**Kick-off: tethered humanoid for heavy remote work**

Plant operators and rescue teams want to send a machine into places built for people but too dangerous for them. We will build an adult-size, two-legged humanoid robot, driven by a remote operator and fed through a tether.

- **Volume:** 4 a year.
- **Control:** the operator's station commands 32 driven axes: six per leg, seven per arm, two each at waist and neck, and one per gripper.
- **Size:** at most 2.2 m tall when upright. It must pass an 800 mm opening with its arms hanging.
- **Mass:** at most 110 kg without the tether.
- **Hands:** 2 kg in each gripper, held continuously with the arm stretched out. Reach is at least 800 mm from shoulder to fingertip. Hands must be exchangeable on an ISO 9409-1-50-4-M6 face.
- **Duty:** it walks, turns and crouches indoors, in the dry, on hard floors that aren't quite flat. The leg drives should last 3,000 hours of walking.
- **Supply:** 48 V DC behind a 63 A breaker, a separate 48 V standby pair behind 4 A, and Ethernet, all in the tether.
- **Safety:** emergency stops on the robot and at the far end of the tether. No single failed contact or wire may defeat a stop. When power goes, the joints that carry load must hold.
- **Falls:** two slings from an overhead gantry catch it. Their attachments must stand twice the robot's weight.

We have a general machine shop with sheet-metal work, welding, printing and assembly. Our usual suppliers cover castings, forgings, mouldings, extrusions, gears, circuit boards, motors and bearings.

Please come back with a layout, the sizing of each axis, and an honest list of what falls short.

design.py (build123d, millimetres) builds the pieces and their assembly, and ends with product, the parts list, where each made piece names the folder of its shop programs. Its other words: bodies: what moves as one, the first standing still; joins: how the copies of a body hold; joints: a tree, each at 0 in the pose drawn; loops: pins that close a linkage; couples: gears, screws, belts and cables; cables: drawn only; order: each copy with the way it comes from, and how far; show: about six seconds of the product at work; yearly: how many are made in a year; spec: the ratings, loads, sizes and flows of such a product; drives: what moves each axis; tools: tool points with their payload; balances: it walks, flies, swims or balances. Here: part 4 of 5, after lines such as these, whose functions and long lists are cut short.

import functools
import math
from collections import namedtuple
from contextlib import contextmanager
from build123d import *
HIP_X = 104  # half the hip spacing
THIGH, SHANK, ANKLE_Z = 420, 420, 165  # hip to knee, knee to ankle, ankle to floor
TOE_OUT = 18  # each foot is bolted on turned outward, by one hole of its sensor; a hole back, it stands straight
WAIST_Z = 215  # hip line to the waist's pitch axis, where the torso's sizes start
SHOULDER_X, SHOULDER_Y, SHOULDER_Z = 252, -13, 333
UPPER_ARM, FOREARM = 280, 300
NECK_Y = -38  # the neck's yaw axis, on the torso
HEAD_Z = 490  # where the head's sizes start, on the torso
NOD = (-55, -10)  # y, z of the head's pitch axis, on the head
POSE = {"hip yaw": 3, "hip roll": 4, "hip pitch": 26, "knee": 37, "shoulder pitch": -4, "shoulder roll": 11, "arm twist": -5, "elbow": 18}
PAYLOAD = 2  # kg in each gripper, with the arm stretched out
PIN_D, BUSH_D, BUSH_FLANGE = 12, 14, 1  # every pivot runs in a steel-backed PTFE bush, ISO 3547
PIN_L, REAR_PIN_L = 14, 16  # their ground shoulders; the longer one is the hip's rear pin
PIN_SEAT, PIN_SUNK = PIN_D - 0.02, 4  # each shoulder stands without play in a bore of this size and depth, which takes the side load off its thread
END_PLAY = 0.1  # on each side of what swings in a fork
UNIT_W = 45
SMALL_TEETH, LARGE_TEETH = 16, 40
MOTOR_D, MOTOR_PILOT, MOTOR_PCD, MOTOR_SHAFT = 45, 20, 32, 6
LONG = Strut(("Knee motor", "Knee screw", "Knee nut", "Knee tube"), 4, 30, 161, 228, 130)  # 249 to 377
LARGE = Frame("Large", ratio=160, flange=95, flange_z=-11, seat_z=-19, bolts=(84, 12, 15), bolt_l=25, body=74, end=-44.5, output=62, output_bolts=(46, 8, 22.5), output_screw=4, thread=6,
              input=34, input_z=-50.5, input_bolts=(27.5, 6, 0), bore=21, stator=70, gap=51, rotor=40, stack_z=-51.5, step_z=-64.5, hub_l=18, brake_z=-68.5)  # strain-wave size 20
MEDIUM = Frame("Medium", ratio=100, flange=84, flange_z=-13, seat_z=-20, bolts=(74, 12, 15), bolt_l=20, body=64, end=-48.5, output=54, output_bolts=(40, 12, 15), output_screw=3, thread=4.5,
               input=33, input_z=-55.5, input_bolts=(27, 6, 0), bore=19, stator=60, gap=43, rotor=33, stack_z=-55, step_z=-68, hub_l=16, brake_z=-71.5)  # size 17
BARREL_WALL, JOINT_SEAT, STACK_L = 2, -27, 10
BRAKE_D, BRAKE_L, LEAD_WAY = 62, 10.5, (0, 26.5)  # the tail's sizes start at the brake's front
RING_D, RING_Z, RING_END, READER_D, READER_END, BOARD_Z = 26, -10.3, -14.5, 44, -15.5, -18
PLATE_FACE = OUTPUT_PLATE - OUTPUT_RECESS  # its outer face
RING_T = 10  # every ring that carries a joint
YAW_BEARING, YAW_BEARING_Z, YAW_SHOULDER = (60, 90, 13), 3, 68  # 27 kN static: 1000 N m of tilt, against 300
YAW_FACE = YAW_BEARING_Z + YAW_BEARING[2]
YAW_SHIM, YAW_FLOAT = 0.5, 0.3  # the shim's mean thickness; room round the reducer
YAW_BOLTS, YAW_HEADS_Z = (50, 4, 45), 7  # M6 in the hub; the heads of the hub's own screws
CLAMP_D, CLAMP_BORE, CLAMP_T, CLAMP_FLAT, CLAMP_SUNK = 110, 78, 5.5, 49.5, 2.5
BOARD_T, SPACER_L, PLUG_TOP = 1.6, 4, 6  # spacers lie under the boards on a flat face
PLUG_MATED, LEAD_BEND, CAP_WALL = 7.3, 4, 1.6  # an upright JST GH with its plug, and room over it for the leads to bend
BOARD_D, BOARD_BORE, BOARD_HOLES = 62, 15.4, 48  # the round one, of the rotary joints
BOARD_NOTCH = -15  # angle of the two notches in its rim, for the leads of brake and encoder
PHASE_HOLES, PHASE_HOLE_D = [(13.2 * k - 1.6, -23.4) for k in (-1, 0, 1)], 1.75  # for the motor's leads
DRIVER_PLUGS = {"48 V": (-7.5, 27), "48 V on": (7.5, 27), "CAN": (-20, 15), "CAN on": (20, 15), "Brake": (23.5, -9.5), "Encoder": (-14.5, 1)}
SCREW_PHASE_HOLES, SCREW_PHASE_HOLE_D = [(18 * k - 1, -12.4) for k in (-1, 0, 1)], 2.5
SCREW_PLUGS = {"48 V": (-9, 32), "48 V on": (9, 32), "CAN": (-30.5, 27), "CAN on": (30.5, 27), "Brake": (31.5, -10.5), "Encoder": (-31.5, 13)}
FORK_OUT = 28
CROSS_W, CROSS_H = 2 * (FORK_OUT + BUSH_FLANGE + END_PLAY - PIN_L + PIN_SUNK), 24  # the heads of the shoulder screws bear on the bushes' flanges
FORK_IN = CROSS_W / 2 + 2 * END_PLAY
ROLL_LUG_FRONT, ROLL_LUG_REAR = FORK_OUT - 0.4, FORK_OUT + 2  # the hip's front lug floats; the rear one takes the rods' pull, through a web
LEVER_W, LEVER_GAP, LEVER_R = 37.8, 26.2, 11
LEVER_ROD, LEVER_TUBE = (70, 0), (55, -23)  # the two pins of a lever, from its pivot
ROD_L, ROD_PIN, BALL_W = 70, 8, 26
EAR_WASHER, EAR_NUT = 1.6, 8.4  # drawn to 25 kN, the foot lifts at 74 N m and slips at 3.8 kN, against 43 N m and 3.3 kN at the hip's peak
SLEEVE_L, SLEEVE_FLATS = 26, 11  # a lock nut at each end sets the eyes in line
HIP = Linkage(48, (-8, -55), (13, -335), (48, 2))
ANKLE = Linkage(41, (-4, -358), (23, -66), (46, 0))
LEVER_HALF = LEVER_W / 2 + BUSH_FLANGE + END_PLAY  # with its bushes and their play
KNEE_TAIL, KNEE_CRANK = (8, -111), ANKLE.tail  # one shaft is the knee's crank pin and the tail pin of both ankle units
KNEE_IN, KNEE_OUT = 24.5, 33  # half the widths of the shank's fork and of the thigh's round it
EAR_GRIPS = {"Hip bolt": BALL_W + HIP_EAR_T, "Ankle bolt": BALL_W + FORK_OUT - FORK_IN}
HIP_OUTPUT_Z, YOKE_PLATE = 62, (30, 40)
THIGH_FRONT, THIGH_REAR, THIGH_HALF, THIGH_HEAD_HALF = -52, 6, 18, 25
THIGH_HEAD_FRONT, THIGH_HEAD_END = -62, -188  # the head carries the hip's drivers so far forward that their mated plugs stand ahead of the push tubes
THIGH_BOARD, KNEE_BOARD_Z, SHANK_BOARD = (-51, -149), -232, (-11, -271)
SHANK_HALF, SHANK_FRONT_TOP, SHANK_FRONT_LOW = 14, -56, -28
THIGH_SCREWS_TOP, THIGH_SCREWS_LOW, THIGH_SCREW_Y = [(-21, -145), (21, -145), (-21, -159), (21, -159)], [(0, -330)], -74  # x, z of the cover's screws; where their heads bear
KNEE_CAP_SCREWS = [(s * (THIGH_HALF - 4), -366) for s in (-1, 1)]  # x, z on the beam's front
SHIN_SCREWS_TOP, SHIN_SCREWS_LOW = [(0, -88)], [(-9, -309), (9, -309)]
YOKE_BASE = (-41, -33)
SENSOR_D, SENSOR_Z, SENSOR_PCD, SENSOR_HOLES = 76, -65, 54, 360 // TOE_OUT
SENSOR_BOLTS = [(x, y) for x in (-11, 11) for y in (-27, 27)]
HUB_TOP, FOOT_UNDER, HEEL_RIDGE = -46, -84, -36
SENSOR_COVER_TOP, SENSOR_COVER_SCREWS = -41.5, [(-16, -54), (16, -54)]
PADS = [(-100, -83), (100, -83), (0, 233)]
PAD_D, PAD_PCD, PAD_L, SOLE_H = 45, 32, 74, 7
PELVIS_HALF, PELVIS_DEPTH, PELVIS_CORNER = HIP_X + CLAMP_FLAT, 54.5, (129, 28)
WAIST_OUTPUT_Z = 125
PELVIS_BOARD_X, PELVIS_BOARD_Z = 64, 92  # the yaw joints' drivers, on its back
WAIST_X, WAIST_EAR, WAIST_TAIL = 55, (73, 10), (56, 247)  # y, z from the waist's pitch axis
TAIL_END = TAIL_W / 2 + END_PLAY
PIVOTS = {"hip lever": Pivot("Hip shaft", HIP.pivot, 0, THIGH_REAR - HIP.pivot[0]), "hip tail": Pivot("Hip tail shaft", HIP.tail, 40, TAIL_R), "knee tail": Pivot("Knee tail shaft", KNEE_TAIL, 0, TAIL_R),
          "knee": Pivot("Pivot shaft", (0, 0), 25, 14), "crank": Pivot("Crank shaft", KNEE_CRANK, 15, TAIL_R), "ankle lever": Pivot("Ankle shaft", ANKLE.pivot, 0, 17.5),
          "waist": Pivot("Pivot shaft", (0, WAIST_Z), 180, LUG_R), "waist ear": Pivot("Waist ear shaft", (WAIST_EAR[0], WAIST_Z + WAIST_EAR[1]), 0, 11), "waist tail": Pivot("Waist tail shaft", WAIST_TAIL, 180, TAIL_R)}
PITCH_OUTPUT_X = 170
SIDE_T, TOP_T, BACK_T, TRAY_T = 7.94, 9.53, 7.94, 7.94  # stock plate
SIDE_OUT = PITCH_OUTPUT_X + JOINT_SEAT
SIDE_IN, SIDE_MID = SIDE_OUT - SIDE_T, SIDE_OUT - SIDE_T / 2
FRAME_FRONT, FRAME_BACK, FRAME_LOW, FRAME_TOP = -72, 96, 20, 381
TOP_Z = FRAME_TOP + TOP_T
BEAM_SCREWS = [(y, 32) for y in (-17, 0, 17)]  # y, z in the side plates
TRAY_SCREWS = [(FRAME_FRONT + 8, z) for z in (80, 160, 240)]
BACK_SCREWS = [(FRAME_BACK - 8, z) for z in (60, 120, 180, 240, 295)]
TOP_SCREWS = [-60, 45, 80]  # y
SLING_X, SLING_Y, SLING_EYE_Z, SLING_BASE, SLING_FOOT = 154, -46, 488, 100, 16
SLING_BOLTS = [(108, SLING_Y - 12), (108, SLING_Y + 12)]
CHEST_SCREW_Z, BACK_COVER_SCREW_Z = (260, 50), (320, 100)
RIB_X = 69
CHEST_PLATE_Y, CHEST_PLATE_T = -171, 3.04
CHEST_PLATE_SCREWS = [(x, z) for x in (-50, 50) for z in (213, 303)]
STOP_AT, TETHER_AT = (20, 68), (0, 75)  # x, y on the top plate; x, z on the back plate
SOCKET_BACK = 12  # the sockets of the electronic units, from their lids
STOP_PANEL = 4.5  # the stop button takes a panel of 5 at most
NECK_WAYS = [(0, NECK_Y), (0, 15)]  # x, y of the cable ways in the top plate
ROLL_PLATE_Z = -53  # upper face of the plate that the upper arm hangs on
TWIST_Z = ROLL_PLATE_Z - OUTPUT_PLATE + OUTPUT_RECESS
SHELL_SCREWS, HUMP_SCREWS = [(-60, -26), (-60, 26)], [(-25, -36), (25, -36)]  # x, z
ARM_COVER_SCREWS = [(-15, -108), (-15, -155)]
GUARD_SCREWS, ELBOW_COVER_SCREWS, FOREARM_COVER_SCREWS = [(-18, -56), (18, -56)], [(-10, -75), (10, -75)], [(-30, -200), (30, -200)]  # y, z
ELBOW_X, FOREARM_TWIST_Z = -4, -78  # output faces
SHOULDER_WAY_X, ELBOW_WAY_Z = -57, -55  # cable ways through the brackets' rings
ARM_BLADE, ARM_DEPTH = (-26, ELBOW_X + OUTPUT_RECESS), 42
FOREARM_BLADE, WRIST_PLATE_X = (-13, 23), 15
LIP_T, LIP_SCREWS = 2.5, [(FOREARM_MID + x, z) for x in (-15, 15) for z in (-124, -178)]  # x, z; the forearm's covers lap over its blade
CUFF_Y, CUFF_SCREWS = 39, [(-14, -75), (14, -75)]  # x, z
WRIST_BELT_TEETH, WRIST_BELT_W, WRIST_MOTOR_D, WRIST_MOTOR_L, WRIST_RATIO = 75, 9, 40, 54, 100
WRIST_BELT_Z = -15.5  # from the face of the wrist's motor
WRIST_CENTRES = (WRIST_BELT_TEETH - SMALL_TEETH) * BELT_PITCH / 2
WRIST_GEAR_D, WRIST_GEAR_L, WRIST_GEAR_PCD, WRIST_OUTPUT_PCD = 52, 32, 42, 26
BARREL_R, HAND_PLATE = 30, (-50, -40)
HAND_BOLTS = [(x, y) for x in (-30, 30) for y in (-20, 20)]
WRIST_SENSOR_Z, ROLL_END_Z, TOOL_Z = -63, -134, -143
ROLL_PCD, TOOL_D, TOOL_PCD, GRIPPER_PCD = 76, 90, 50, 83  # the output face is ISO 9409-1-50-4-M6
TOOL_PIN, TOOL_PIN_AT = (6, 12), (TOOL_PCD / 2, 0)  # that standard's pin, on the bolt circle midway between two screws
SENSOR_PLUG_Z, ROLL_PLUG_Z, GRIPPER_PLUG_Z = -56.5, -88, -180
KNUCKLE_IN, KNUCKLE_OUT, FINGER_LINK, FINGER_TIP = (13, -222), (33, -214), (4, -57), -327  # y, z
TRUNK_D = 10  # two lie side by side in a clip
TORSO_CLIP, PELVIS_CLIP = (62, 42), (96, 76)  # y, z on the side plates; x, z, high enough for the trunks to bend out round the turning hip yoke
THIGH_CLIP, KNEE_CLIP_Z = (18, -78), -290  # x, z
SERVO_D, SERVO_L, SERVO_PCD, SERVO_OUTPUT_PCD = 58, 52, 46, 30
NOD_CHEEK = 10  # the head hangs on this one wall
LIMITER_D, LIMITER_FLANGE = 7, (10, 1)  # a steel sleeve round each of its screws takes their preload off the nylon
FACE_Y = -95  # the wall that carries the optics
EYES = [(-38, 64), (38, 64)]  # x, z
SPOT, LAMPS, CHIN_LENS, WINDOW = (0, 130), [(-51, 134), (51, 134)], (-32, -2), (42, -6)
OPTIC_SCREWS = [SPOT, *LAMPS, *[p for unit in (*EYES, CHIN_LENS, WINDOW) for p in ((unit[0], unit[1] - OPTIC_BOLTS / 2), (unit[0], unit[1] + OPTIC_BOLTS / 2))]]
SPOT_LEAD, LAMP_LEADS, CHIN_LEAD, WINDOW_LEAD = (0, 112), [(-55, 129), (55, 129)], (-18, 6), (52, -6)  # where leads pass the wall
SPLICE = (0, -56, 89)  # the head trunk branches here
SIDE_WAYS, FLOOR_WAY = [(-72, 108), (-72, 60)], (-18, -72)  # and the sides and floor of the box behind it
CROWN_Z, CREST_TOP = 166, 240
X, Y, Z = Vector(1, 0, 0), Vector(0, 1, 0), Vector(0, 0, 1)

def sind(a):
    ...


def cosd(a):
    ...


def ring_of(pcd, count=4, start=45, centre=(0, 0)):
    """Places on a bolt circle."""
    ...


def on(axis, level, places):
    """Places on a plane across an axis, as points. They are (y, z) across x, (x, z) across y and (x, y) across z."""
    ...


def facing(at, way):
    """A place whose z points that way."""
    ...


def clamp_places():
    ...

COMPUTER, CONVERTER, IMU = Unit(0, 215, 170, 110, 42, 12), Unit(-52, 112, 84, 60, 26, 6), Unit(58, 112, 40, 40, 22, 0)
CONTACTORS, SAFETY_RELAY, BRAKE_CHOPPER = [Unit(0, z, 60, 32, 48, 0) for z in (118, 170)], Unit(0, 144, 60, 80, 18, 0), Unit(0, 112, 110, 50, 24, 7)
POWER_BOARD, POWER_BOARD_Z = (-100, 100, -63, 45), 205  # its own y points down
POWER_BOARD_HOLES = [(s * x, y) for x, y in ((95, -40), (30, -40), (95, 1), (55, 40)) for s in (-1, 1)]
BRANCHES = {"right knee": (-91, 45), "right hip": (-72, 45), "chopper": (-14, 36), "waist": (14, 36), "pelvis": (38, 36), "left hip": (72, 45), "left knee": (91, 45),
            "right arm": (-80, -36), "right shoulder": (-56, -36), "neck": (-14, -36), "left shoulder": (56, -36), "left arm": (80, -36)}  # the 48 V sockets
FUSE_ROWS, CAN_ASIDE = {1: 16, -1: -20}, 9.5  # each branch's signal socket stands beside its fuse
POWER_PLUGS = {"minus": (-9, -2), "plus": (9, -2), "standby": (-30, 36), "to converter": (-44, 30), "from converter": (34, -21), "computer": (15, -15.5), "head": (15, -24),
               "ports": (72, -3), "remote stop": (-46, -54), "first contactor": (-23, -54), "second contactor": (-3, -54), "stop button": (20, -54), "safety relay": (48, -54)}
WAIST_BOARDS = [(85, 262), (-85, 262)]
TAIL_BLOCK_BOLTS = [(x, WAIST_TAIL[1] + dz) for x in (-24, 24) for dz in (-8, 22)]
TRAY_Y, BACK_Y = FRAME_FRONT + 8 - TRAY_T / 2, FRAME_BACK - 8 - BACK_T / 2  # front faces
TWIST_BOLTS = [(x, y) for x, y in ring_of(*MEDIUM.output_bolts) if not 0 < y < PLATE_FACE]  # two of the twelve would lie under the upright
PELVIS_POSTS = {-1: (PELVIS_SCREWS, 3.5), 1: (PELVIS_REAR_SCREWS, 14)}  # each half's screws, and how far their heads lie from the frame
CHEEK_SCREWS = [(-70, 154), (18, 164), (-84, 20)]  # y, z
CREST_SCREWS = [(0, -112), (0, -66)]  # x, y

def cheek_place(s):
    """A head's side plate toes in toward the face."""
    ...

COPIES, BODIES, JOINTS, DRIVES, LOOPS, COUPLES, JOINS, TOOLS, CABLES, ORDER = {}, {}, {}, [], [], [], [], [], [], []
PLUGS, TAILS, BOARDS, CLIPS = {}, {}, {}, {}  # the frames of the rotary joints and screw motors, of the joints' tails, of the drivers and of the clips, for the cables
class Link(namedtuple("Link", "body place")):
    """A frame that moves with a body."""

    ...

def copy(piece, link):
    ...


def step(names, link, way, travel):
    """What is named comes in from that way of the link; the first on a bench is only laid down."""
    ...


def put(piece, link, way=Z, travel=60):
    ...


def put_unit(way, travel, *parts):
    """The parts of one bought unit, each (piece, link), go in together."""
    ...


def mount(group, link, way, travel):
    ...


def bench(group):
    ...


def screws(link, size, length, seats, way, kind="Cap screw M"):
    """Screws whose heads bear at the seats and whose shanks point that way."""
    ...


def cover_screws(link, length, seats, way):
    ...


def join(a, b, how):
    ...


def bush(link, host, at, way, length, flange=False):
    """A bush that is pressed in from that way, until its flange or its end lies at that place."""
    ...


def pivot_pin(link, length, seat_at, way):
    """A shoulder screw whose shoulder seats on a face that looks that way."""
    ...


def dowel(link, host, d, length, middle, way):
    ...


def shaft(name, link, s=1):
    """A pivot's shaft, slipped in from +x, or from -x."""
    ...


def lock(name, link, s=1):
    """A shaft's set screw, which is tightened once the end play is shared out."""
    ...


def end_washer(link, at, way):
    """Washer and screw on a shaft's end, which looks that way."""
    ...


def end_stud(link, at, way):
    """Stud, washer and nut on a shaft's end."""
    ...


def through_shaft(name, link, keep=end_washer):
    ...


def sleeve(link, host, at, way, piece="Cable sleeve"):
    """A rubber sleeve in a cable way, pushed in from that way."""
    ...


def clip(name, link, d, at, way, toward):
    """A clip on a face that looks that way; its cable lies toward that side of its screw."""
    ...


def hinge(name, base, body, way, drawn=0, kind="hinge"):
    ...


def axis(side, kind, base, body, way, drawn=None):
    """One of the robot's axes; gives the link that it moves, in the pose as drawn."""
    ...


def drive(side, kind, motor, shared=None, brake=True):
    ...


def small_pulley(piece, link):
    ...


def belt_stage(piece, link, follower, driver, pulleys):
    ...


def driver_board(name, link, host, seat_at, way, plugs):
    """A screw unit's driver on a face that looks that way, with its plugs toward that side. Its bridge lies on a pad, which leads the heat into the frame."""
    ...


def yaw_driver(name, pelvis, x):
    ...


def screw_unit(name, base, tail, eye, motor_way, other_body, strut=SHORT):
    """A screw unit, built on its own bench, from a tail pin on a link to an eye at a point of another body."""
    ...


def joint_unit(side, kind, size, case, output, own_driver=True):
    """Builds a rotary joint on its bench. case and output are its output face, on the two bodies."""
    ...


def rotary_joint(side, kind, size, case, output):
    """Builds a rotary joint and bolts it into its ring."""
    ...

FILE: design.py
def yaw_joint(side, kind, case, output, turn=0):
    """Clamps the bearing in the pelvis. The joint comes from behind the web with its hub and shim, finds its centre in the bearing, and is bolted where it stands; turn clocks its tail."""
    put_unit(Z, 20, ("Yaw bearing outer ring", case), ("Yaw bearing inner ring", output))
    put("Clamp ring", case, Z, 10)
    cover_screws(case, 10, on("z", YAW_FACE + CLAMP_T - CLAMP_SUNK, clamp_places()), -Z)
    with bench(side + kind + " drive") as group:
        mount(joint_unit(side, kind, LARGE, case * Rot(0, 0, turn), output, own_driver=False), case, -Z, 100)
        put("Yaw hub", output, Z, 25)
        screws(output, LARGE.output_screw, 12, on("z", YAW_HEADS_Z, ring_of(*LARGE.output_bolts)), -Z)
        put("Yaw shim", output * Pos(0, 0, YAW_BEARING_Z - YAW_SHIM), Z, 20)
    mount(group, case, -Z, 120)
    screws(case, 3, LARGE.bolt_l, on("z", JOINT_SEAT, ring_of(*LARGE.bolts)), Z)


def output_screws(size, output, places=None):
    screws(output, size.output_screw, 12, on("z", PLATE_FACE, places or ring_of(*size.output_bolts)), -Z)


def lever_drive(name, link, other, linkage, s, up):
    """A screw unit and its lever, on one side of a thigh (up = 1) or a shank (up = -1); gives the motor and what its rod needs."""
    pivot, ear = link * Pos(s * linkage.x, *linkage.pivot), other * Pos(s * linkage.x, *linkage.ear)
    to = pivot.seen(ear.point())
    reach = math.hypot(to.Y, to.Z)
    opening = math.acos((LEVER_ROD[0] ** 2 + reach**2 + to.X**2 - ROD_L**2) / (2 * LEVER_ROD[0] * reach))
    lever = hinge(name + " lever", pivot, name + " lever", X, math.degrees(math.atan2(to.Z, to.Y) - up * opening))
    drawn = lever * Rot(0, 90 - 90 * up, 0)
    tail = Vector(s * linkage.x, *linkage.tail)
    unit, motor = screw_unit(name, link, tail, drawn.point(0, *LEVER_TUBE), -Y, lever.body)
    with bench(name + " lever") as group:
        arm = put("Lever", drawn)
        for way in (X, -X):
            bush(lever, arm, way * LEVER_W / 2, way, 12, True)
        mount(unit, drawn, -Z, 45)
        dowel(lever, arm, PIN_D, 36, lever.seen(drawn.point(0, *LEVER_TUBE)), X * s)
    mount(group, link, X * s, 70)  # lever and unit slide off together, for service
    end_washer(link, tail + X * s * TAIL_END, X * s)
    end_washer(pivot, X * s * LEVER_HALF, X * s)
    return motor, (name, lever, arm, ear, s)


def push_rod(name, lever, arm, ear, s, joint, link):
    """The rod from a lever to its ear; it comes in from the rear of the link."""
    low = lever * Pos(0, *LEVER_ROD)
    run = low.seen(ear.point()).normalized()
    rod = hinge(name + " rod", low * Location(Plane((0, 0, 0), x_dir=(X - run * run.X).normalized(), z_dir=run)), name + " rod", Z, kind="ball")
    LOOPS.append({"between": [rod.body, ear.body], "at": ear.at(), "axis": rod.way(Z), "type": "ball"})
    with bench(name + " rod end") as upper:
        put_unit(Z, 20, ("Large rod end", rod * Pos(0, 0, ROD_L)), ("Large rod end ball", ear * Rot(0, 90, 0)))
        put("Lock nut", rod * Pos(0, 0, (ROD_L + SLEEVE_L) / 2), -Z, 20)
    with bench(name + " rod") as group:
        put_unit(Z, 20, ("Rod end", rod * Rot(180, 0, 0)), ("Rod end ball", low * Rot(0, 90, 0)))
        put("Lock nut", rod * Pos(0, 0, (ROD_L - SLEEVE_L) / 2 - 4), Z, 20)
        put("Rod sleeve", rod * Pos(0, 0, ROD_L / 2), Z, 20)
        mount(upper, rod, Z, 20)
    mount(group, link, Y, 60)
    dowel(low, arm, ROD_PIN, 36, Vector(), X * s)
    head, grip = ear * facing(X * s * BALL_W / 2, X * s), EAR_GRIPS[joint + " bolt"]
    put(joint + " bolt", head, Z, grip + 15)
    put("Ear washer", head * Pos(0, 0, -grip - EAR_WASHER), -Z, 14)
    put("Ear nut", head * Pos(0, 0, -grip - EAR_WASHER) * Rot(180, 0, 0), Z, 12)


def fork_bushes(link, host, at, way, outer=FORK_OUT, other=None):
    for s, face in ((1, outer), (-1, other or outer)):
        bush(link, host, at + way * s * face, way * s, 9, True)


def fork_pins(link, way, lengths=(PIN_L, PIN_L)):
    for s, length in zip((1, -1), lengths):
        pivot_pin(link, length, way * s * (CROSS_W / 2 - PIN_SUNK), way * s)


def bonded(link, cover, *strips):
    for piece in strips:
        join(put(piece, link, -Y, 30), cover, "glue")


def build_foot(side, s, yoke):
    foot = yoke * Rot(0, 0, s * TOE_OUT)
    with bench(side + "foot") as group:
        put("Foot frame", foot)
        for p in PADS:
            pad = foot * Pos(*p, FOOT_UNDER)
            put("Pad", pad, -Z, 10)
            screws(pad, 4, 30, on("z", 24, ring_of(PAD_PCD)), -Z)
            put("Sole", pad * Pos(0, 0, -PAD_L), -Z, 15)
        put("Foot sensor", yoke, Z, 35)
        screws(foot, 5, 16, on("z", FOOT_UNDER + 10, ring_of(SENSOR_PCD, 5, 90)), Z)
        put("Sensor cover", foot, Z, 15)
        screws(foot, 3, 12, on("z", SENSOR_COVER_TOP, SENSOR_COVER_SCREWS), -Z, "Button screw M")
        fork = put("Ankle yoke", yoke, Z, 20)
        screws(yoke, 5, 10, on("z", YOKE_BASE[1] - 5, SENSOR_BOLTS), -Z)
        fork_bushes(yoke, fork, Vector(), X)
    return group


def build_leg(side, s, pelvis):
    """Hangs a leg under the pelvis; gives its links."""
    centre, face = pelvis * Pos(s * HIP_X, 0, 0), facing(Z * HIP_OUTPUT_Z, -Z)
    yoke = axis(side, "hip yaw", centre, "hip yoke", Z * s)
    cross = axis(side, "hip roll", yoke, "hip cross", -Y * s)
    thigh = axis(side, "hip pitch", cross, "thigh", -X)
    shank = axis(side, "knee", thigh * Pos(0, 0, -THIGH), "shank", X)
    up = shank.seen(shank.point() + Z)  # the ankle keeps the foot level
    ankle = axis(side, "ankle roll", shank * Pos(0, 0, -SHANK), "ankle cross", Y * s, s * math.degrees(math.atan2(up.X, up.Z)))
    foot = axis(side, "ankle pitch", ankle, "foot", -X, math.degrees(math.asin(up.Y)))
    sides = (("outer", s), ("inner", -s))

    with bench(side + "lower leg") as lower_leg:
        shank_frame = put("Shank frame", shank)
        fork_bushes(shank, shank_frame, -Z * SHANK, Y)
        shaft("ankle lever", shank)
        unit, motor = screw_unit(side + "knee", thigh, Vector(0, *KNEE_TAIL), shank.point(0, *KNEE_CRANK), Y, shank.body, LONG)
        mount(unit, shank, Y, 60)
        shaft("crank", shank)
        drive(side, "knee", motor)
        for which, k in sides:
            driver_board(f"{side}ankle {which}", shank, shank_frame, Vector(k * SHANK_HALF, *SHANK_BOARD), X * k, Y)
        motors, rods = zip(*[lever_drive(f"{side}ankle {which}", shank, foot, ANKLE, k, -1) for which, k in sides])
        lock("ankle lever", shank)
        lock("crank", shank)
        drive(side, "ankle pitch", motors[0], "ankle roll")
        drive(side, "ankle roll", motors[1], "ankle pitch")
        put("Cross", ankle, -Z, 40)
        fork_pins(ankle, Y)
        mount(build_foot(side, s, foot), foot, -Z, 50)
        fork_pins(ankle, X)
        for rod in rods:
            push_rod(*rod, "Ankle", shank)

    with bench(side + "leg") as leg:
        thigh_frame = put("Thigh frame", thigh)
        fork_bushes(thigh, thigh_frame, Vector(), X)
        fork_bushes(thigh, thigh_frame, -Z * THIGH, X, KNEE_OUT)
        shaft("hip lever", thigh)
        for which, k in sides:
            shaft("hip tail", thigh, k)
            lock("hip tail", thigh, k)
            driver_board(f"{side}hip {which}", thigh, thigh_frame, Vector(k * THIGH_HEAD_HALF, *THIGH_BOARD), X * k, Y)
        driver_board(side + "knee", thigh, thigh_frame, Vector(0, THIGH_FRONT, KNEE_BOARD_Z), -Y, X * s)
        clip(side + "thigh", thigh, 2 * TRUNK_D, Vector(-s * THIGH_CLIP[0], THIGH_REAR, THIGH_CLIP[1]), Y, X * s)
        clip(side + "knee", thigh, TRUNK_D, Vector(0, THIGH_FRONT, KNEE_CLIP_Z), -Y, X * s)
        mount(lower_leg, thigh, Y, 120)
        through_shaft("knee", shank, end_stud)
        shaft("knee tail", thigh)
        lock("knee tail", thigh)
        motors, rods = zip(*[lever_drive(f"{side}hip {which}", thigh, yoke, HIP, k, 1) for which, k in sides])
        lock("hip lever", thigh)
        drive(side, "hip pitch", motors[0], "hip roll")
        drive(side, "hip roll", motors[1], "hip pitch")

    clip(side + "pelvis", pelvis, 2 * TRUNK_D, Vector(s * PELVIS_CLIP[0], PELVIS_DEPTH, PELVIS_CLIP[1]), Y, X * s)
    yaw_joint(side, "hip yaw", centre * face, yoke * face, -90 * s)
    yaw_driver(side + "hip yaw", pelvis, s * PELVIS_BOARD_X)
    fork = put("Hip yoke", yoke, -Z, 20)
    screws(yoke, 6, 20, on("z", YOKE_PLATE[0] + 5, ring_of(*YAW_BOLTS)), Z)
    fork_bushes(yoke, fork, Vector(), Y, ROLL_LUG_REAR, ROLL_LUG_FRONT)
    put("Thrust washer", yoke * facing(Y * (FORK_IN - END_PLAY), Y), -Z, 10)
    put("Cross", cross, -Z, 40)
    fork_pins(cross, Y, (REAR_PIN_L, PIN_L))
    mount(leg, cross, -Z, 60)
    fork_pins(cross, X)
    for rod in rods:
        push_rod(*rod, "Hip", yoke)

    cap = put("Knee cap", thigh * Pos(0, 0, -THIGH), -Y, 70)
    cover_screws(thigh, 12, on("y", THIGH_FRONT - 5, KNEE_CAP_SCREWS), Y)
    bonded(thigh * Pos(0, 0, -THIGH), cap, "Knee strip")
    cover = put("Thigh cover", thigh, -Y, 160)
    cover_screws(thigh, 20, on("y", THIGH_SCREW_Y, THIGH_SCREWS_TOP), Y)
    cover_screws(thigh, 30, on("y", THIGH_SCREW_Y, THIGH_SCREWS_LOW), Y)
    bonded(thigh, cover, "Left thigh strip", "Right thigh strip")
    cover = put("Shin cover", shank, -Y, 160)
    cover_screws(shank, 20, on("y", SHANK_FRONT_TOP - 14, SHIN_SCREWS_TOP), Y)
    cover_screws(shank, 16, on("y", SHANK_FRONT_LOW - 9, SHIN_SCREWS_LOW), Y)
    bonded(shank, cover, "Left shin strip", "Right shin strip")
    return yoke, thigh, shank, foot


def build_hand(side, hand):
    """Wrist bracket, force sensor, roll servo and gripper, on their own bench; gives the tool's link too."""
    tool = axis(side, "wrist roll", hand, "tool", Z)
    with bench(side + "hand") as group:
        put("Wrist sensor", hand)
        put("Wrist bracket", hand, Z, 20)
        screws(hand, 4, 16, on("z", HAND_PLATE[1], HAND_BOLTS), -Z)
        drive(side, "wrist roll", put_unit(-Z, 20, ("Roll servo", hand), ("Roll servo output", tool)))
        screws(hand, 4, 12, on("z", WRIST_SENSOR_Z - 5, ring_of(ROLL_PCD)), Z)
        with bench(side + "tool flange") as pinned:
            flange = put("Tool flange", tool)
            join(put("Diamond pin", tool * Pos(*TOOL_PIN_AT, ROLL_END_Z), Z, 20), flange, "press")
        mount(pinned, tool, -Z, 20)
        screws(tool, 6, 12, on("z", TOOL_Z + 6.2, ring_of(TOOL_PCD)), Z)
        parts = [("Gripper body", tool)]
        for which, frame in (("first", tool), ("second", tool * Rot(0, 0, 180))):
            name, root = f"{side}{which} ", frame * Pos(0, *KNUCKLE_IN)
            inner = axis(side, "gripper", root, "first knuckle", X) if which == "first" else hinge(name + "knuckle", root, name + "knuckle", X)
            outer = hinge(name + "link", frame * Pos(0, *KNUCKLE_OUT), name + "link", X)
            finger = hinge(name + "finger", inner * Pos(0, *FINGER_LINK), name + "finger", X)
            LOOPS.append({"between": [finger.body, outer.body], "at": outer.at(0, *FINGER_LINK), "axis": outer.way(X)})
            parts += [("Gripper knuckle", inner), ("Gripper link", outer), ("Gripper finger", Link(finger.body, frame.place))]
        gripper = put_unit(-Z, 20, *parts)
        screws(tool, 3, 12, on("z", TOOL_Z - 5, ring_of(GRIPPER_PCD)), Z)
    COUPLES.append({"follows": side + "second knuckle", "drive": side + "gripper", "ratio": 1, "between": [gripper[4], gripper[1]], "unit": True})
    drive(side, "gripper", gripper[:2])  # its brake is a worm that locks itself
    TOOLS.append({"on": gripper[0], "at": tool.at(0, 0, FINGER_TIP + 20), "payload_kg": PAYLOAD})
    return group, tool


def build_arm(side, s, torso):
    """Hangs an arm on the torso; gives its links. The right arm takes the left one's pieces, turned about."""
    about, centre = Rot(0, 0, 90 - 90 * s), torso * Pos(s * SHOULDER_X, SHOULDER_Y, SHOULDER_Z)
    shoulder = axis(side, "shoulder pitch", centre, "shoulder", -X)
    roll = axis(side, "shoulder roll", shoulder, "arm root", -Y * s)
    upper = axis(side, "arm twist", roll, "upper arm", Z * s)
    elbow = axis(side, "elbow", upper * Pos(0, 0, -UPPER_ARM), "elbow", -X)
    forearm = axis(side, "forearm twist", elbow, "forearm", Z * s) * about
    hand = axis(side, "wrist pitch", forearm * Pos(0, 0, -FOREARM), "hand", -X * s)
    elbow *= about

    with bench(side + "forearm") as lower_arm:
        put("Forearm frame", forearm)
        gear, motor = [forearm * facing(Vector(WRIST_PLATE_X, 0, z - FOREARM), -X) for z in (0, WRIST_CENTRES)]
        gear_shaft, rotor = hinge(side + "wrist gear", gear, side + "wrist gear", Z, 180 / SMALL_TEETH), hinge(side + "wrist motor", motor, side + "wrist motor", Z)
        output, plate = hand * facing(X * WRIST_PLATE_X, -X), WRIST_PLATE_X - FOREARM_BLADE[1]
        _, flexspline, generator = put_unit(Z, 40, ("Wrist reducer case", gear), ("Wrist reducer output", output), ("Wrist reducer input", gear_shaft))
        screws(gear, 4, 10, on("z", plate + 4, ring_of(WRIST_GEAR_PCD)), Z)
        upright = Rot(0, 0, 180)
        servo = put_unit(Z, 60, ("Wrist motor", motor * upright), ("Wrist motor shaft", rotor))
        screws(motor * upright, 3, 10, on("z", plate + 3, ring_of(MOTOR_PCD, 3, 90)), Z)
        pulleys = [small_pulley("Wrist pulley", link * Pos(0, 0, WRIST_BELT_Z)) for link in (rotor, gear_shaft)]
        belt_stage("Wrist belt", motor * Pos(0, 0, WRIST_BELT_Z), side + "wrist motor", side + "wrist gear", pulleys)
        COUPLES.append({"follows": side + "wrist gear", "drive": side + "wrist pitch", "ratio": -s * WRIST_RATIO, "between": [generator, flexspline], "unit": True})
        drive(side, "wrist pitch", servo)
        group, tool = build_hand(side, hand)
        mount(group, output, Z, 70)
        screws(output, 4, 10, on("z", WRIST_GEAR_L + 5, ring_of(WRIST_OUTPUT_PCD)), -Z)
        face = Pos(0, 0, FOREARM_TWIST_Z) * Rot(0, 0, -90)
        rotary_joint(side, "forearm twist", MEDIUM, forearm * face, elbow * face)
        bracket = put("Elbow bracket", elbow, Z, 20)
        output_screws(MEDIUM, elbow * face)
        sleeve(elbow * face, bracket, Z * PLATE_FACE, Z)
        sleeve(elbow, bracket, Vector(ELBOW_X - JOINT_SEAT + RING_T, 0, ELBOW_WAY_Z), X, "Long cable sleeve")
        face = facing(X * ELBOW_X, -X) * Rot(0, 0, 180)
        elbow_output = upper * about * Pos(0, 0, -UPPER_ARM) * face
        rotary_joint(side, "elbow", MEDIUM, elbow * face, elbow_output)

    with bench(side + "arm") as arm:
        sleeve(upper * about, put("Upper arm frame", upper * about), Vector(ARM_BLADE[0], 0, -UPPER_ARM), -X)
        face = about * Pos(0, 0, TWIST_Z) * Rot(0, 0, -90)
        rotary_joint(side, "arm twist", MEDIUM, upper * face, roll * face)
        bracket = put("Roll bracket", roll, Z, 20)
        output_screws(MEDIUM, roll * Pos(0, 0, TWIST_Z), TWIST_BOLTS)
        for way, at in ((Z, ROLL_PLATE_Z), (Y, PLATE_FACE)):
            sleeve(roll, bracket, way * at, way)
        mount(lower_arm, elbow_output, -Z, 80)
        output_screws(MEDIUM, elbow_output)
        for piece, way, level in (("Forearm outer cover", X, FOREARM_BLADE[1]), ("Forearm inner cover", -X, FOREARM_BLADE[0])):
            put(piece, forearm, way, 50)
            cover_screws(forearm, 16, on("x", level + 9 * way.X, FOREARM_COVER_SCREWS), -way)
        for k in (-1, 1):
            screws(forearm, 3, 8, on("y", k * (ARM_DEPTH + LIP_T), LIP_SCREWS), -Y * k, "Button screw M")
        put("Elbow guard", elbow, X, 70)
        cover_screws(elbow, 16, on("x", ELBOW_X - JOINT_SEAT + RING_T + 9, GUARD_SCREWS), -X)
        put("Elbow cover", elbow, -X, 90)
        cover_screws(elbow, 10, on("x", -36, ELBOW_COVER_SCREWS), X)
        for k in (-1, 1):
            screws(elbow, 3, 12, on("y", k * CUFF_Y, CUFF_SCREWS), -Y * k, "Button screw M")
        for piece, k in (("Second arm cover", -1), ("Arm cover", 1))[::s]:
            half = upper * about * Rot(0, 0, 90 - 90 * k)
            cover = put(piece, half, -Y, 60)
            cover_screws(half, 12, on("y", -ARM_DEPTH - 6, [(k * x, z) for x, z in ARM_COVER_SCREWS]), Y)
        bonded(upper, cover, "Arm strip")

    face = about * facing(X * (PITCH_OUTPUT_X - SHOULDER_X), X)
    rotary_joint(side, "shoulder pitch", LARGE, centre * face, shoulder * face)
    bracket = put("Shoulder bracket", shoulder * Rot(0, 90 - 90 * s, 0), X, 20)
    output_screws(LARGE, shoulder * face)
    sleeve(shoulder * face, bracket, Z * PLATE_FACE, Z)
    sleeve(shoulder, bracket, Vector(s * SHOULDER_WAY_X, JOINT_SEAT - RING_T, 0), -Y, "Long cable sleeve")
    face = facing(Vector(), Y)
    rotary_joint(side, "shoulder roll", LARGE, shoulder * face, roll * face)
    mount(arm, roll, Y, 120)
    output_screws(LARGE, roll * face)

    put("Shoulder hump", roll, Y, 40)
    cover_screws(roll, 16, on("y", PLATE_FACE + 9, HUMP_SCREWS), -Y)
    put(side.capitalize() + "shoulder shell", shoulder, -Y, 150)
    cover_screws(shoulder, 16, on("y", JOINT_SEAT - RING_T - 9, [(s * x, z) for x, z in SHELL_SCREWS]), Y)
    return shoulder, roll, upper, elbow, forearm, hand, tool


def build_head(head):
    def optic(at):
        return head * facing(Vector(at[0], FACE_Y, at[1]), -Y)

    with bench("head") as group:
        frame = put("Head frame", head)
        for p in on("x", SERVO_L / 2 + NOD_CHEEK, ring_of(SERVO_OUTPUT_PCD, centre=NOD)):
            join(put("Compression limiter", head * facing(p, X), Z, NOD_CHEEK + 1), frame, "press")
        for piece, at in (("Upper camera", SPOT), *[("Eye camera", p) for p in EYES], *[("Lamp", p) for p in LAMPS], ("Chin camera", CHIN_LENS)):
            put(piece, optic(at), Z, 45)
        put_unit(Z, 45, ("Range finder", optic(WINDOW)), ("Range finder window", optic(WINDOW)))
        screws(head, 3, 12, on("y", FACE_Y + 6, OPTIC_SCREWS), -Y)
        join(put("Camera bezel", optic(SPOT) * Pos(0, 0, 25), Z, 20), frame, "glue")
        put("Crest", head, Z, 20)
        screws(head, 2.9, 13, on("z", CROWN_Z + 8, CREST_SCREWS), -Z, "Tapping screw ")
        for piece, s in (("Left head side", 1), ("Right head side", -1)):
            put(piece, head * cheek_place(s), X * s, 20)
            screws(head * cheek_place(s), 2.9, 13, on("x", s * 6, CHEEK_SCREWS), -X * s, "Tapping screw ")
    return group


def box_unit(piece, torso, unit, face, way, name=None):
    place = torso * facing(Vector(unit.x, face, unit.z), way)
    PLUGS[name or piece] = place, unit
    put(piece, place, Z, 20)
    screws(place, 4, 10, on("z", 3, ring_of(unit.w + 12, 2, 0)), -Z)


def build_waist(pelvis):
    """The waist's yaw joint goes into the pelvis from below, before the legs; gives its link."""
    waist, face = axis("", "waist yaw", pelvis, "waist", Z), Pos(0, 0, WAIST_OUTPUT_Z)
    yaw_joint("", "waist yaw", pelvis * face, waist * face)
    yaw_driver("waist yaw", pelvis, 0)
    return waist

def build_torso(waist):
    """Stands the column, the torso and the head on the waist's joint; gives their links."""
    torso = axis("", "waist pitch", waist * Pos(0, 0, WAIST_Z), "torso", X)
    neck = axis("", "neck yaw", torso * Pos(0, NECK_Y, HEAD_Z), "neck", Z) * Pos(0, -NECK_Y, 0)
    head = axis("", "neck pitch", neck * Pos(0, *NOD), "head", X) * Pos(0, -NOD[0], -NOD[1])
    ear = Vector(0, *PIVOTS["waist ear"].at)
    put("Waist column", waist, Z, 20)
    screws(waist, 6, 65, on("z", WAIST_Z - 18, ring_of(*YAW_BOLTS)), -Z)
    with bench("waist beam") as group:
        fork_bushes(torso, put("Waist beam", torso), Vector(), X, KNEE_OUT)
    mount(group, torso, Z, 40)
    through_shaft("waist", waist)

    with bench("tray") as tray:
        put("Tray", torso)
        for piece, unit in (("Computer", COMPUTER), ("Converter", CONVERTER), ("Inertial sensor", IMU)):
            box_unit(piece, torso, unit, TRAY_Y, -Y)
        box_unit("Brake chopper", torso, BRAKE_CHOPPER, TRAY_Y + TRAY_T, Y)
        board = BOARDS["power"] = torso * facing(Vector(0, TRAY_Y + TRAY_T + SPACER_L, POWER_BOARD_Z), Y)
        step([copy("Spacer", board * Pos(*p)) for p in POWER_BOARD_HOLES], board, Z, 20)
        put("Power board", board, Z, 20)
        screws(board, 3, 12, on("z", BOARD_T, POWER_BOARD_HOLES), -Z)

    with bench("back") as back:
        back_plate = put("Back plate", torso)
        put("Tail block", torso, -Y, 20)
        screws(torso, 6, 16, on("y", BACK_Y + BACK_T, TAIL_BLOCK_BOLTS), -Y)
        socket_face = PLUGS["tether"] = torso * facing(Vector(TETHER_AT[0], BACK_Y + BACK_T, TETHER_AT[1]), Y)
        put("Tether socket", socket_face, Z, 30)
        screws(socket_face, 3, 10, on("z", 3, ring_of(46)), -Z)
        for which, unit in zip(("first", "second"), CONTACTORS):
            box_unit("Contactor", torso, unit, BACK_Y, -Y, which + " contactor")
        box_unit("Safety relay", torso, SAFETY_RELAY, BACK_Y + BACK_T, Y)
        shaft("waist tail", torso)
        motors = []
        for (side, s), (x, z) in zip(SIDES, WAIST_BOARDS):
            tail = Vector(s * WAIST_X, *WAIST_TAIL)
            unit, motor = screw_unit(side + "waist", torso, tail, waist.point(ear + X * s * WAIST_X), -Y, waist.body)
            mount(unit, torso, X * s, 30)
            end_washer(torso, tail + X * s * TAIL_END, X * s)
            driver_board(side + "waist", torso, back_plate, Vector(x, BACK_Y + BACK_T, z), Y, -Z)
            motors += motor
        lock("waist tail", torso)
        drive("", "waist pitch", motors[:2])  # both screws drive it in step, and the rating is that of the pair

    with bench("top") as top:
        plate = put("Top plate", torso)
        for p in on("z", FRAME_TOP, NECK_WAYS[1:]):
            sleeve(torso, plate, p, -Z)
        back_face = Pos(0, NECK_Y, TOP_Z)
        drive("", "neck yaw", put_unit(Z, 20, ("Neck servo", torso * back_face), ("Neck servo output", neck * Pos(0, 0, -HEAD_Z) * back_face)))
        screws(torso, 4, 16, on("z", FRAME_TOP, ring_of(SERVO_PCD, centre=(0, NECK_Y))), Z)
        put("Stop button", torso * Pos(*STOP_AT, FRAME_TOP + STOP_PANEL), Z, 50)
        put("Stop button nut", torso * Pos(*STOP_AT, FRAME_TOP), -Z, 45)

    for side, s in SIDES:
        put("Side plate", torso * Pos(s * SIDE_MID - SIDE_T / 2, 0, 0), X * s, 20)
        screws(torso, 5, 16, on("x", s * SIDE_OUT, BEAM_SCREWS), -X * s)
        clip(side + "torso", torso, 2 * TRUNK_D, Vector(s * SIDE_IN, *TORSO_CLIP), -X * s, -Y)
    mount(tray, torso, -Y, 60)
    mount(back, torso, Y, 120)
    for _, s in SIDES:
        screws(torso, 4, 16, on("x", s * SIDE_OUT, TRAY_SCREWS + BACK_SCREWS), -X * s)
    through_shaft("waist ear", waist)
    mount(top, torso, Z, 50)
    screws(torso, 4, 16, on("z", TOP_Z - 4.5, [(s * SIDE_MID, y) for _, s in SIDES for y in TOP_SCREWS]), -Z)
    put("Neck bracket", neck, Z, 20)
    screws(neck, 4, 8, on("z", TOP_Z + SERVO_L + 2 - HEAD_Z, ring_of(SERVO_OUTPUT_PCD, centre=(0, NECK_Y))), -Z)
    back_face = facing(Vector(-SERVO_L / 2, *NOD), X)
    drive("", "neck pitch", put_unit(Z, 70, ("Neck servo", neck * back_face), ("Neck servo output", head * back_face)))
    screws(neck * back_face, 4, 10, on("z", -4, ring_of(SERVO_PCD)), Z)
    mount(build_head(head), head, X, 6)
    screws(head * back_face, 4, 16, on("z", SERVO_L + NOD_CHEEK + LIMITER_FLANGE[1], ring_of(SERVO_OUTPUT_PCD)), -Z)
    for side, s in SIDES:
        bracket = torso * Pos(0, SLING_Y, 0) * Rot(0, 0, 90 - 90 * s) * Pos(0, -SLING_Y, 0)
        put("Sling bracket", bracket, Z, 20)
        screws(bracket, 8, 25, on("z", TOP_Z + SLING_FOOT, SLING_BOLTS), -Z)
        shackle = hinge(side + "shackle", bracket * Pos(SLING_X, SLING_Y, SLING_EYE_Z), side + "shackle", X, -40 * s)
        JOINTS[side + "shackle"]["slack"] = True
        put("Shackle", shackle, -Z, 30)
        put("Shackle pin", shackle * Rot(0, 90, 0), Z, 35)
    return torso, neck, head


def close_body(pelvis, torso):
    for piece, way, length in (("Pelvis front", -1, 8), ("Pelvis back", 1, 20)):
        places, post = PELVIS_POSTS[way]
        put(piece, pelvis, Y * way, 100)
        cover_screws(pelvis, length, on("y", way * (PELVIS_DEPTH + post), places), -Y * way)
    put("Back cover", torso, Y, 140)
    cover_screws(torso, 16, on("y", FRAME_BACK + 9, [(s * SIDE_MID, z) for _, s in SIDES for z in BACK_COVER_SCREW_Z]), -Y)
    cover = put("Chest cover", torso, -Y, 140)
    cover_screws(torso, 16, on("y", FRAME_FRONT - 9, [(s * SIDE_MID, z) for _, s in SIDES for z in CHEST_SCREW_Z]), Y)
    put("Chest plate", torso, -Y, 20)
    screws(torso, 2.9, 13, on("y", CHEST_PLATE_Y - CHEST_PLATE_T, CHEST_PLATE_SCREWS), Y, "Tapping screw ")
    bonded(torso, cover, "Left chest zigzag", "Right chest zigzag")
    for _, s in SIDES:
        bonded(torso * Pos((s - 1) * RIB_X, 0, 0), cover, "Chest strip")
    put("Tether plug", PLUGS["tether"], Z, 30)


SIDES = (("left ", 1), ("right ", -1))
HIP_Z = ANKLE_Z + cosd(POSE["hip roll"]) * (THIGH * cosd(POSE["hip pitch"]) + SHANK * cosd(POSE["knee"] - POSE["hip pitch"]))
PELVIS = Link("pelvis", Pos(0, 0, HIP_Z))
PELVIS_FRAME = put("Pelvis frame", PELVIS)
WAIST = build_waist(PELVIS)
LEGS = [build_leg(side, s, PELVIS) for side, s in SIDES]
TORSO, NECK, HEAD = build_torso(WAIST)
ARMS = [build_arm(side, s, TORSO) for side, s in SIDES]
close_body(PELVIS, TORSO)


# ======================================================================== cables
CORE_D, THIN_CORE_D, PAIR_D, FEED_D = 4, 3.2, 1.5, 6.5  # silicone cores of 4 and 1.5 mm2, laid flat side by side; a signal lead; a core of 10 mm2
MOTOR_LEAD = "orange rubber"
HIP_LANE = (UNIT_W / 2 + HIP.x - LEVER_W / 2) / 2  # the cores run down a thigh midway between the knee's unit and a hip lever


def cable(d, *corners, finish="black rubber", bend=4):
    """A cable through corners (link, x, y, z), which are rounded to that many diameters, or as far as their legs allow."""
    points = [link.point(*p) for link, *p in corners]
    runs = [(b - a).normalized() for a, b in zip(points, points[1:])]
    turns = [0, *[math.tan(math.radians(a.get_angle(b)) / 2) for a, b in zip(runs, runs[1:])], 0]
    fits = [0.98 * (b - a).length / max(t + u, 1e-6) for a, b, t, u in zip(points, points[1:], turns, turns[1:])]
    stations = [(corners[0][0], points[0], runs[0])]
    for k, before, after in zip(range(1, len(runs)), runs, runs[1:]):
        link, r = corners[k][0], min(bend * d, fits[k - 1], fits[k])
        apex = points[k] + (after - before) * (r * (math.hypot(1, turns[k]) - 1) / max((after - before).length, 1e-6))
        stations += [(link, points[k] - before * r * turns[k], before), (link, apex, (before + after).normalized()), (link, points[k] + after * r * turns[k], after)]
    stations = [a for a, b in zip(stations, [*stations[1:], (None, points[-1])]) if (a[1] - b[1]).length > 1 or a is stations[0]] + [(corners[-1][0], points[-1], runs[-1])]
    stations = [stations[0], *[s for s in stations[1:-1] if (s[1] - points[0]).length > 1], stations[-1]]
    CABLES.append({"d": d, "finish": finish, "through": [[link.body, [round(v, 2) for v in p], [round(v, 3) for v in way]] for link, p, way in stations]})


def along(link, *points, s=1):
    """Corners on a link; s = -1 takes them to its other side."""
    return [(link, s * x, y, z) for x, y, z in points]


def into_driver(name, plug="48 V"):
    """The last corners of the cores that end in a driver's power socket; their signal lead, with the CAN pair and the safe core, leaves them there for its own socket."""
    board, (plugs, high, out) = BOARDS[name], (DRIVER_PLUGS, 4.2, 16) if name in TAILS else (SCREW_PLUGS, 5.8, 17)
    (x, y), (u, v) = plugs[plug], plugs[plug.replace("48 V", "CAN")]
    rise = [(u, y + 6, high + 7)] if name in TAILS else [((x + u) / 2, y + 6, high), ((x + u) / 2, v, high + 7)]  # beside a push tube it stays low until it is over the board
    cable(PAIR_D, *along(board, (x, y, high), (x, y + 6, high), *rise, (u, v, high + 7), (u, v, PLUG_TOP)))
    return along(board, (x, y + out, high), (x, y, high))


def into_hip_driver(name, thigh, y, plug="48 V"):
    """From a lane of the thigh, inside the push tube, to a socket of a hip's driver."""
    _, (board, *at) = into_driver(name, plug)
    x, mouth, z = thigh.seen(board.point(*at))
    return along(thigh, (math.copysign(HIP_LANE, x), y, z), (x, mouth + 12, z), (x, mouth, z))


def through_joint(name, plug="48 V"):
    """From a rotary joint's bore, through the slot in its cap, to a socket of its driver."""
    x, y = DRIVER_PLUGS[plug]
    return [*along(BOARDS[name], (0, 0, 10.6), (-math.copysign(15, x), y + 16, 10.6)), *into_driver(name, plug)]


def through_clip(name, lane=0, reach=(6, 6)):
    """Corners above and below a clip; lane: the side on which it lies beside its neighbour."""
    down = 1 if CLIPS[name].way(Y)[2] < 0 else -1
    return along(CLIPS[name], (lane * TRUNK_D / 2, -down * reach[0], 0), (lane * TRUNK_D / 2, down * reach[1], 0))


def motor_lead(name, *way):
    """The lead from a driver that stands apart to its motor; the cores of brake and encoder leave it for their own sockets."""
    board, (plugs, (x, y)) = BOARDS[name], (DRIVER_PLUGS, PHASE_HOLES[1]) if name in TAILS else (SCREW_PLUGS, SCREW_PHASE_HOLES[1])
    end = along(TAILS[name], (*LEAD_WAY, -BRAKE_L - 12), (*LEAD_WAY, 1)) if name in TAILS else along(PLUGS[name], (0, 0, 16), (0, 0, -5))
    cable(THIN_CORE_D, *along(board, (x, y, BOARD_T), (x, y, 13.5)), *way, *end, finish=MOTOR_LEAD)
    for plug in ("Brake", "Encoder"):
        cable(PAIR_D, *along(board, (x, y, 7), (x, y, 14), (*plugs[plug], 14), (*plugs[plug], PLUG_TOP)))


def joint_leads(name):
    """The leads of a rotary joint's motor, brake and encoder, to the driver in its tail."""
    board, (x, y), (first, second) = BOARDS[name], PHASE_HOLES[1], ring_of(BOARD_D - 2, 2, BOARD_NOTCH)
    over = BOARD_T + PLUG_MATED + LEAD_BEND - 1
    cable(3, *along(TAILS[name], (*LEAD_WAY, 1), (*LEAD_WAY, -BRAKE_L - 2)), (board, x, y, 0), finish=MOTOR_LEAD)
    for start, notch, (u, v) in (((*first, BOARD_Z + BRAKE_L), first, DRIVER_PLUGS["Brake"]), (None, second, DRIVER_PLUGS["Encoder"])):
        lead_in = [start] if start else [(*ring_of(READER_D, 2, BOARD_NOTCH)[1], -4), (*notch, -4)]
        cable(1, *along(board, *lead_in, (*notch, over), (u - 1, v + 2, over), (u - 1, v + 2, PLUG_TOP)))


def power_plug(place, high, out):
    """The first corners of a cable that leaves an upright socket of the power board."""
    return along(BOARDS["power"], (*place, high), (*place, high + out))


def branch(name, out):
    """The first corners of a fused branch; its signal lead joins it from the socket beside its fuse."""
    board, (x, y) = BOARDS["power"], BRANCHES[name]
    start = along(board, (x, y, 5.8), (x, y + out, 5.8)) if y == POWER_BOARD[3] else power_plug((x, y), 14, out)
    can, meet = (x - math.copysign(CAN_ASIDE, x), FUSE_ROWS[math.copysign(1, y)]), [(x, y + 12, 24), (x, y + 12, 5.8)] if y == POWER_BOARD[3] else [(x, y, 24)]
    cable(PAIR_D, *power_plug(can, 9, 15), *along(board, *meet), start[0])
    return start


def into_unit(name, end, dx=0, out=16):
    """The last corners of a cable that ends in the upper (1) or lower (-1) socket of an electronic unit."""
    place, unit = PLUGS[name]
    end *= 1 if place.way(Y)[2] > 0 else -1
    return along(place, (dx, end * (unit.h / 2 + out), unit.deep - SOCKET_BACK), (dx, end * (unit.h / 2 - 5), unit.deep - SOCKET_BACK))


def waist_bow(s, x, lane):
    """The bow behind the waist, 270 long between clips that come 250 apart."""
    return [*along(TORSO, (SIDE_IN - 11.2, TORSO_CLIP[0] - 18 + 5 * lane, -3 + 5 * lane), s=s), *along(WAIST, (x + 5, 130, 212 + 5 * lane), (x + 2, 130, 146), s=s)]


def wire_leg(side, s, yoke, thigh, shank, foot):  # between the clips the cables are tied to the frames, and those ties are left out
    ends = {}
    for name, lane in (("hip", 1), ("knee", -1)):
        x, y = PELVIS_CLIP[0] + 18 + 5 * lane, PELVIS_DEPTH + 11.2
        ends[name] = along(thigh, (5 * lane, THIGH_REAR + 11.2, THIGH_CLIP[1] - 7), s=s)
        cable(TRUNK_D, *branch(side + name, 40 + 8 * (lane < 0)), *along(TORSO, (SIDE_IN - 11.2, TORSO_CLIP[0] - 18 + 5 * lane, 92), s=s), *waist_bow(s, x, lane),
              *along(PELVIS, (x, y, 146), (x, y, PELVIS_CLIP[1] - 11), (x, y + 22, 10), s=s), *along(yoke, (5 * lane + 5, 100, -18), s=s), *along(thigh, (5 * lane, 92, -42), (5 * lane, THIGH_REAR + 11.2, -40), s=s), *ends[name], bend=3.1)
    cable(CORE_D, *ends["hip"], *along(thigh, (5, 17.2, -95), (HIP_LANE, 26, -103), s=s), *into_hip_driver(side + "hip outer", thigh, 26))
    cable(CORE_D, *into_hip_driver(side + "hip outer", thigh, 36, "48 V on")[::-1], *along(thigh, (HIP_LANE, 36, -107), (-HIP_LANE, 36, -107), s=s), *into_hip_driver(side + "hip inner", thigh, 36))
    under = THIGH_HEAD_END - CORE_D
    cable(CORE_D, *ends["knee"], *along(thigh, (-5, 17.2, -97), (HIP_LANE, 46, -101), (HIP_LANE, 46, -172), (21.7, -14, under), (21.7, -64, under), (49, -64, under), s=s), *into_driver(side + "knee"))
    top, low = through_clip(side + "knee", reach=(8, 22))
    cable(CORE_D, *into_driver(side + "knee", "48 V on")[::-1], *along(thigh, (49, -60, -269), (13, -58.2, -269), s=s), top)
    cable(TRUNK_D, top, low, *along(thigh, (50, -48, -338), (52, 20, -415), s=s), *along(shank, (50, -30, -52), (24, -55, -80), (22, -53, -135), s=s), bend=3.1)
    cable(CORE_D, *along(shank, (22, -53, -135), (20, -44, -226), (21, 38, -226), s=s), *into_driver(side + "ankle outer"))
    cable(CORE_D, *into_driver(side + "ankle outer", "48 V on")[::-1], *into_driver(side + "ankle inner"))
    cable(THIN_CORE_D, *into_driver(side + "ankle inner", "48 V on")[::-1], *along(shank, (0, 36, -320), (0, 50, -385), s=s), *along(foot, (0, 80, 0), (-30, 62, -26), (-56, 30, -34), (-56, 4, -43.6), (-36.8, 4, -43.6), s=s))  # force sensor
    for name in ("hip outer", "hip inner", "ankle outer", "ankle inner"):
        motor_lead(side + name)
    motor_lead(side + "knee", *along(thigh, (-21.7, -64, -274), (-21.7, 20, -306), s=s))
    motor_lead(side + "hip yaw", *along(PELVIS, (96, 75, 92), (96, 72, 140), (130, 36, 153), s=s))


def wire_arm(side, s, shoulder, roll, upper, elbow, forearm, hand, tool):
    pitch, d = side + "shoulder pitch", THIN_CORE_D
    cable(d, *branch(side + "shoulder", 18), *into_driver(pitch))
    cable(d, *branch(side + "arm", 22), *along(TORSO, (52, SHOULDER_Y, 275), (52, SHOULDER_Y, SHOULDER_Z), s=s), *along(shoulder, (SHOULDER_WAY_X, 0, 0), (SHOULDER_WAY_X, -62, 0), (-36, -84, 30), s=s), *into_driver(side + "shoulder roll"))
    cable(d, *through_joint(side + "shoulder roll", "48 V on")[::-1], *along(roll, (0, 24, 0), (0, 24, -42), (0, 0, -42)), *through_joint(side + "arm twist"))
    cable(d, *into_driver(side + "arm twist", "48 V on")[::-1], *along(upper, (-36, 0, -200), (-41, 0, -UPPER_ARM), s=s), *through_joint(side + "elbow"))
    cable(d, *into_driver(side + "elbow", "48 V on")[::-1], *along(elbow, (62, 0, ELBOW_WAY_Z), (0, 0, ELBOW_WAY_Z)), *through_joint(side + "forearm twist"))
    cable(d, *into_driver(side + "forearm twist", "48 V on")[::-1], *along(forearm, (-55, -4, -190), (-55, -3, -211.5), (-34, -3, -211.5)))
    cable(d, *along(forearm, (-34, 3, -211.5), (-54, 3, -211.5), (-54, 0, -290)), *along(hand, (-52, 30, -25), (-30, 64, -50), (-5, 64, SENSOR_PLUG_Z), (-5, 48, SENSOR_PLUG_Z)))
    cable(d, *along(hand, (5, 48, SENSOR_PLUG_Z), (5, 62, SENSOR_PLUG_Z), (-2, 62, ROLL_PLUG_Z), (-2, 39, ROLL_PLUG_Z)))
    cable(d, *along(hand, (2, 39, ROLL_PLUG_Z), (2, 78, ROLL_PLUG_Z - 2)), *along(tool, (0, 88, TOOL_Z), (0, 76, GRIPPER_PLUG_Z), (0, 44, GRIPPER_PLUG_Z)))  # 160 long, for the roll


def head_lead(at, *way):
    """A branch of the head trunk, to the back of a unit on the face."""
    cable(3, *along(HEAD, SPLICE, *way, (at[0], FACE_Y + 17, at[1]), (at[0], FACE_Y, at[1])))


def wire_torso():
    inside, trunk, (_, y) = BACK_Y + BACK_T - 22, (TORSO, *NECK_WAYS[1], 345), NECK_WAYS[1]
    for d, dx, finish in ((14, -3, "black rubber"), (6, 7, "orange rubber")):  # the tether
        cable(d, (PLUGS["tether"], dx, 0, 56.5), *[(PELVIS, x + dx, y, z - HIP_Z) for x, y, z in TETHER], finish=finish, bend=400 / d)
    cable(FEED_D, (TORSO, 3, inside, 78), *into_unit("first contactor", -1, 3, 24), finish="red rubber")
    cable(FEED_D, into_unit("first contactor", 1, 3)[1], into_unit("second contactor", -1, 3)[1], finish="red rubber")
    cable(FEED_D, *into_unit("second contactor", 1, 3, 21)[::-1], *power_plug(POWER_PLUGS["plus"], 8, 25)[::-1], finish="red rubber")
    cable(FEED_D, *along(TORSO, (-6, inside, 74), (-9, 10, 74), (-9, 10, 207)), power_plug(POWER_PLUGS["minus"], 8, 0)[0])
    cable(4, *into_unit("first contactor", 1, -5, 10)[::-1], *along(TORSO, (-20, 22, 144), (-22, 22, 250)), *power_plug(POWER_PLUGS["first contactor"], 11, 24)[::-1])
    cable(4, *into_unit("second contactor", 1, -5, 30)[::-1], *power_plug(POWER_PLUGS["second contactor"], 11, 40)[::-1])
    cable(6, *into_unit("Safety relay", 1, out=14)[::-1], *along(TORSO, (96, 98, 196), (98, 40, 200), (96, 0, 259)), *power_plug(POWER_PLUGS["safety relay"], 11, 34)[::-1], finish="orange rubber")
    cable(3, *along(TORSO, (-4, inside, 66), (-4, 40, 62), (-24, -22, 80), (-26, -22, 150)), *power_plug(POWER_PLUGS["standby"], 14, 14)[::-1])
    cable(4, *along(TORSO, (4, inside, 66), (4, 40, 62), (-24, -14, 80), (-26, -14, 246)), *power_plug(POWER_PLUGS["remote stop"], 11, 24)[::-1], finish="orange rubber")
    cable(5, *along(TORSO, (9, inside, 72), (9, 30, 66), (9, -40, 56), (6, -98, 56)), *into_unit("Computer", -1, 4))  # Ethernet
    cable(CORE_D, *power_plug(BRANCHES["chopper"], 14, 24), (TORSO, 0, -18, 146), *into_unit("Brake chopper", 1, out=10))
    cable(3, *power_plug(POWER_PLUGS["to converter"], 14, 14), *along(TORSO, (-115, -30, 182), (-115, -82, 182), (-100, -82, 152)), *into_unit("Converter", 1, out=10))
    cable(3, *power_plug(POWER_PLUGS["from converter"], 14, 18), *along(TORSO, (-115, -22, 220), (-115, -84, 215), (-115, -84, 68)), *into_unit("Converter", -1, out=14))
    for d, plug, z, dx in ((3, "computer", 220, -1), (5, "ports", 200, -5)):
        cable(d, *power_plug(POWER_PLUGS[plug], 9, 21), *along(TORSO, (115, -24, z), (115, -98, z - 8), (104, -98, 144)), *into_unit("Computer", -1, dx))
    cable(3, *into_unit("Computer", 1, 4, 12)[::-1], *along(TORSO, (104, -92, 282), (104, -84, 146)), *into_unit("Inertial sensor", 1, out=14))
    cable(4, *along(TORSO, (*STOP_AT, FRAME_TOP + STOP_PANEL - 45), (*STOP_AT, 322), (20, 10, 296)), *power_plug(POWER_PLUGS["stop button"], 11, 28)[::-1], finish="orange rubber")

    cable(CORE_D, *branch("waist", 18), *along(TORSO, (-24, -20, 226), (-92, -20, 226), (-100, 66, 192), (-94, 101.8, 192)), into_driver("right waist")[1])
    cable(CORE_D, *into_driver("right waist", "48 V on")[::-1], *into_driver("left waist"))
    for side, s in SIDES:
        motor_lead(side + "waist", *along(TORSO, (124, 108, 262), (108, 104, 176), (102, 50, 150), (92, 20, 90), s=s))
    cable(6, *branch("pelvis", 24), *along(TORSO, (96, -16, 166), (112, 44, 90)), *along(TORSO, (108, 44, -3)), *along(WAIST, (100, 128, 208), (92, 128, 152)), (PELVIS, 78, 62.7, 148), into_driver("left hip yaw")[1])
    for first, second in (("left hip yaw", "waist yaw"), ("waist yaw", "right hip yaw")):
        (start, out), (back, end) = into_driver(first, "48 V on")[::-1], into_driver(second)
        cable(THIN_CORE_D, start, *[(link, x, v + 3, z) for link, x, v, z in (out, back)], end)
    motor_lead("waist yaw", (PELVIS, 0, 72, 34))

    cable(THIN_CORE_D, *branch("neck", 14), *along(TORSO, (-2, NECK_Y, 320), (-2, NECK_Y, TOP_Z + 4)))
    cable(THIN_CORE_D, *along(TORSO, (2, NECK_Y, TOP_Z + 4), (2, NECK_Y, 330), (0, y, 330)), trunk)
    cable(2.5, *power_plug(POWER_PLUGS["head"], 9, 20), (TORSO, 0, y, 300), trunk)
    cable(5, *into_unit("Computer", 1, -3, 26)[::-1], (TORSO, 0, y, 300), trunk)  # four coaxial camera leads
    cable(7, trunk, (TORSO, 0, y, TOP_Z + 40), *along(NECK, (0, 80, -30), (0, 80, 50)), *along(HEAD, (0, 20, 89), SPLICE))
    cable(THIN_CORE_D, *along(HEAD, SPLICE, (0, -30, 89), (0, -30, 27)), *along(NECK, (-48, -22, 22), (-50, *NOD), (-26, *NOD)))  # neck pitch
    for x, z in EYES:
        head_lead((x * 0.6, z))
    head_lead(SPOT_LEAD)
    head_lead(CHIN_LEAD, (*FLOOR_WAY, 72), (*FLOOR_WAY, 24))
    head_lead(WINDOW_LEAD, (16, *SIDE_WAYS[1]), (55, *SIDE_WAYS[1]), (53, -72, 20))
    for s, at in zip((-1, 1), LAMP_LEADS):
        head_lead(at, (s * 18, *SIDE_WAYS[0]), (s * 57, *SIDE_WAYS[0]))


def gripper_lead(tool):
    """The left gripper's spare lead hangs beside it in a coil, and ends in its plug."""
    coil = [(tool, 4 - 41 * sind(a), 27 + a / 80, -338 + 41 * cosd(a)) for a in range(-120, -781, -60)]
    cable(4, *along(tool, (30, 25, -198), (30, 26, -270), (39.5, 26, -318)), *coil, (tool, 43, 16, -352), bend=9)
    cable(9, *along(tool, (43, 16, -352), (46, 16, -388)), finish="bright steel")


TETHER = [(0, 250, 1262), (10, 330, 900), (-80, 540, 300), (-190, 780, 7), (-150, 1020, 7), (60, 1160, 7), (420, 1230, 7)]
for (side, s), leg, arm in zip(SIDES, LEGS, ARMS):
    wire_leg(side, s, *leg)
    wire_arm(side, s, *arm)
for name in TAILS:
    if "yaw" not in name:
        joint_leads(name)
wire_torso()
gripper_lead(ARMS[0][-1])


def both(**angles):
    """The same angles on the left and on the right."""
    return {side + axis.replace("_", " "): angle for axis, angle in angles.items() for side in ("left ", "right ")}
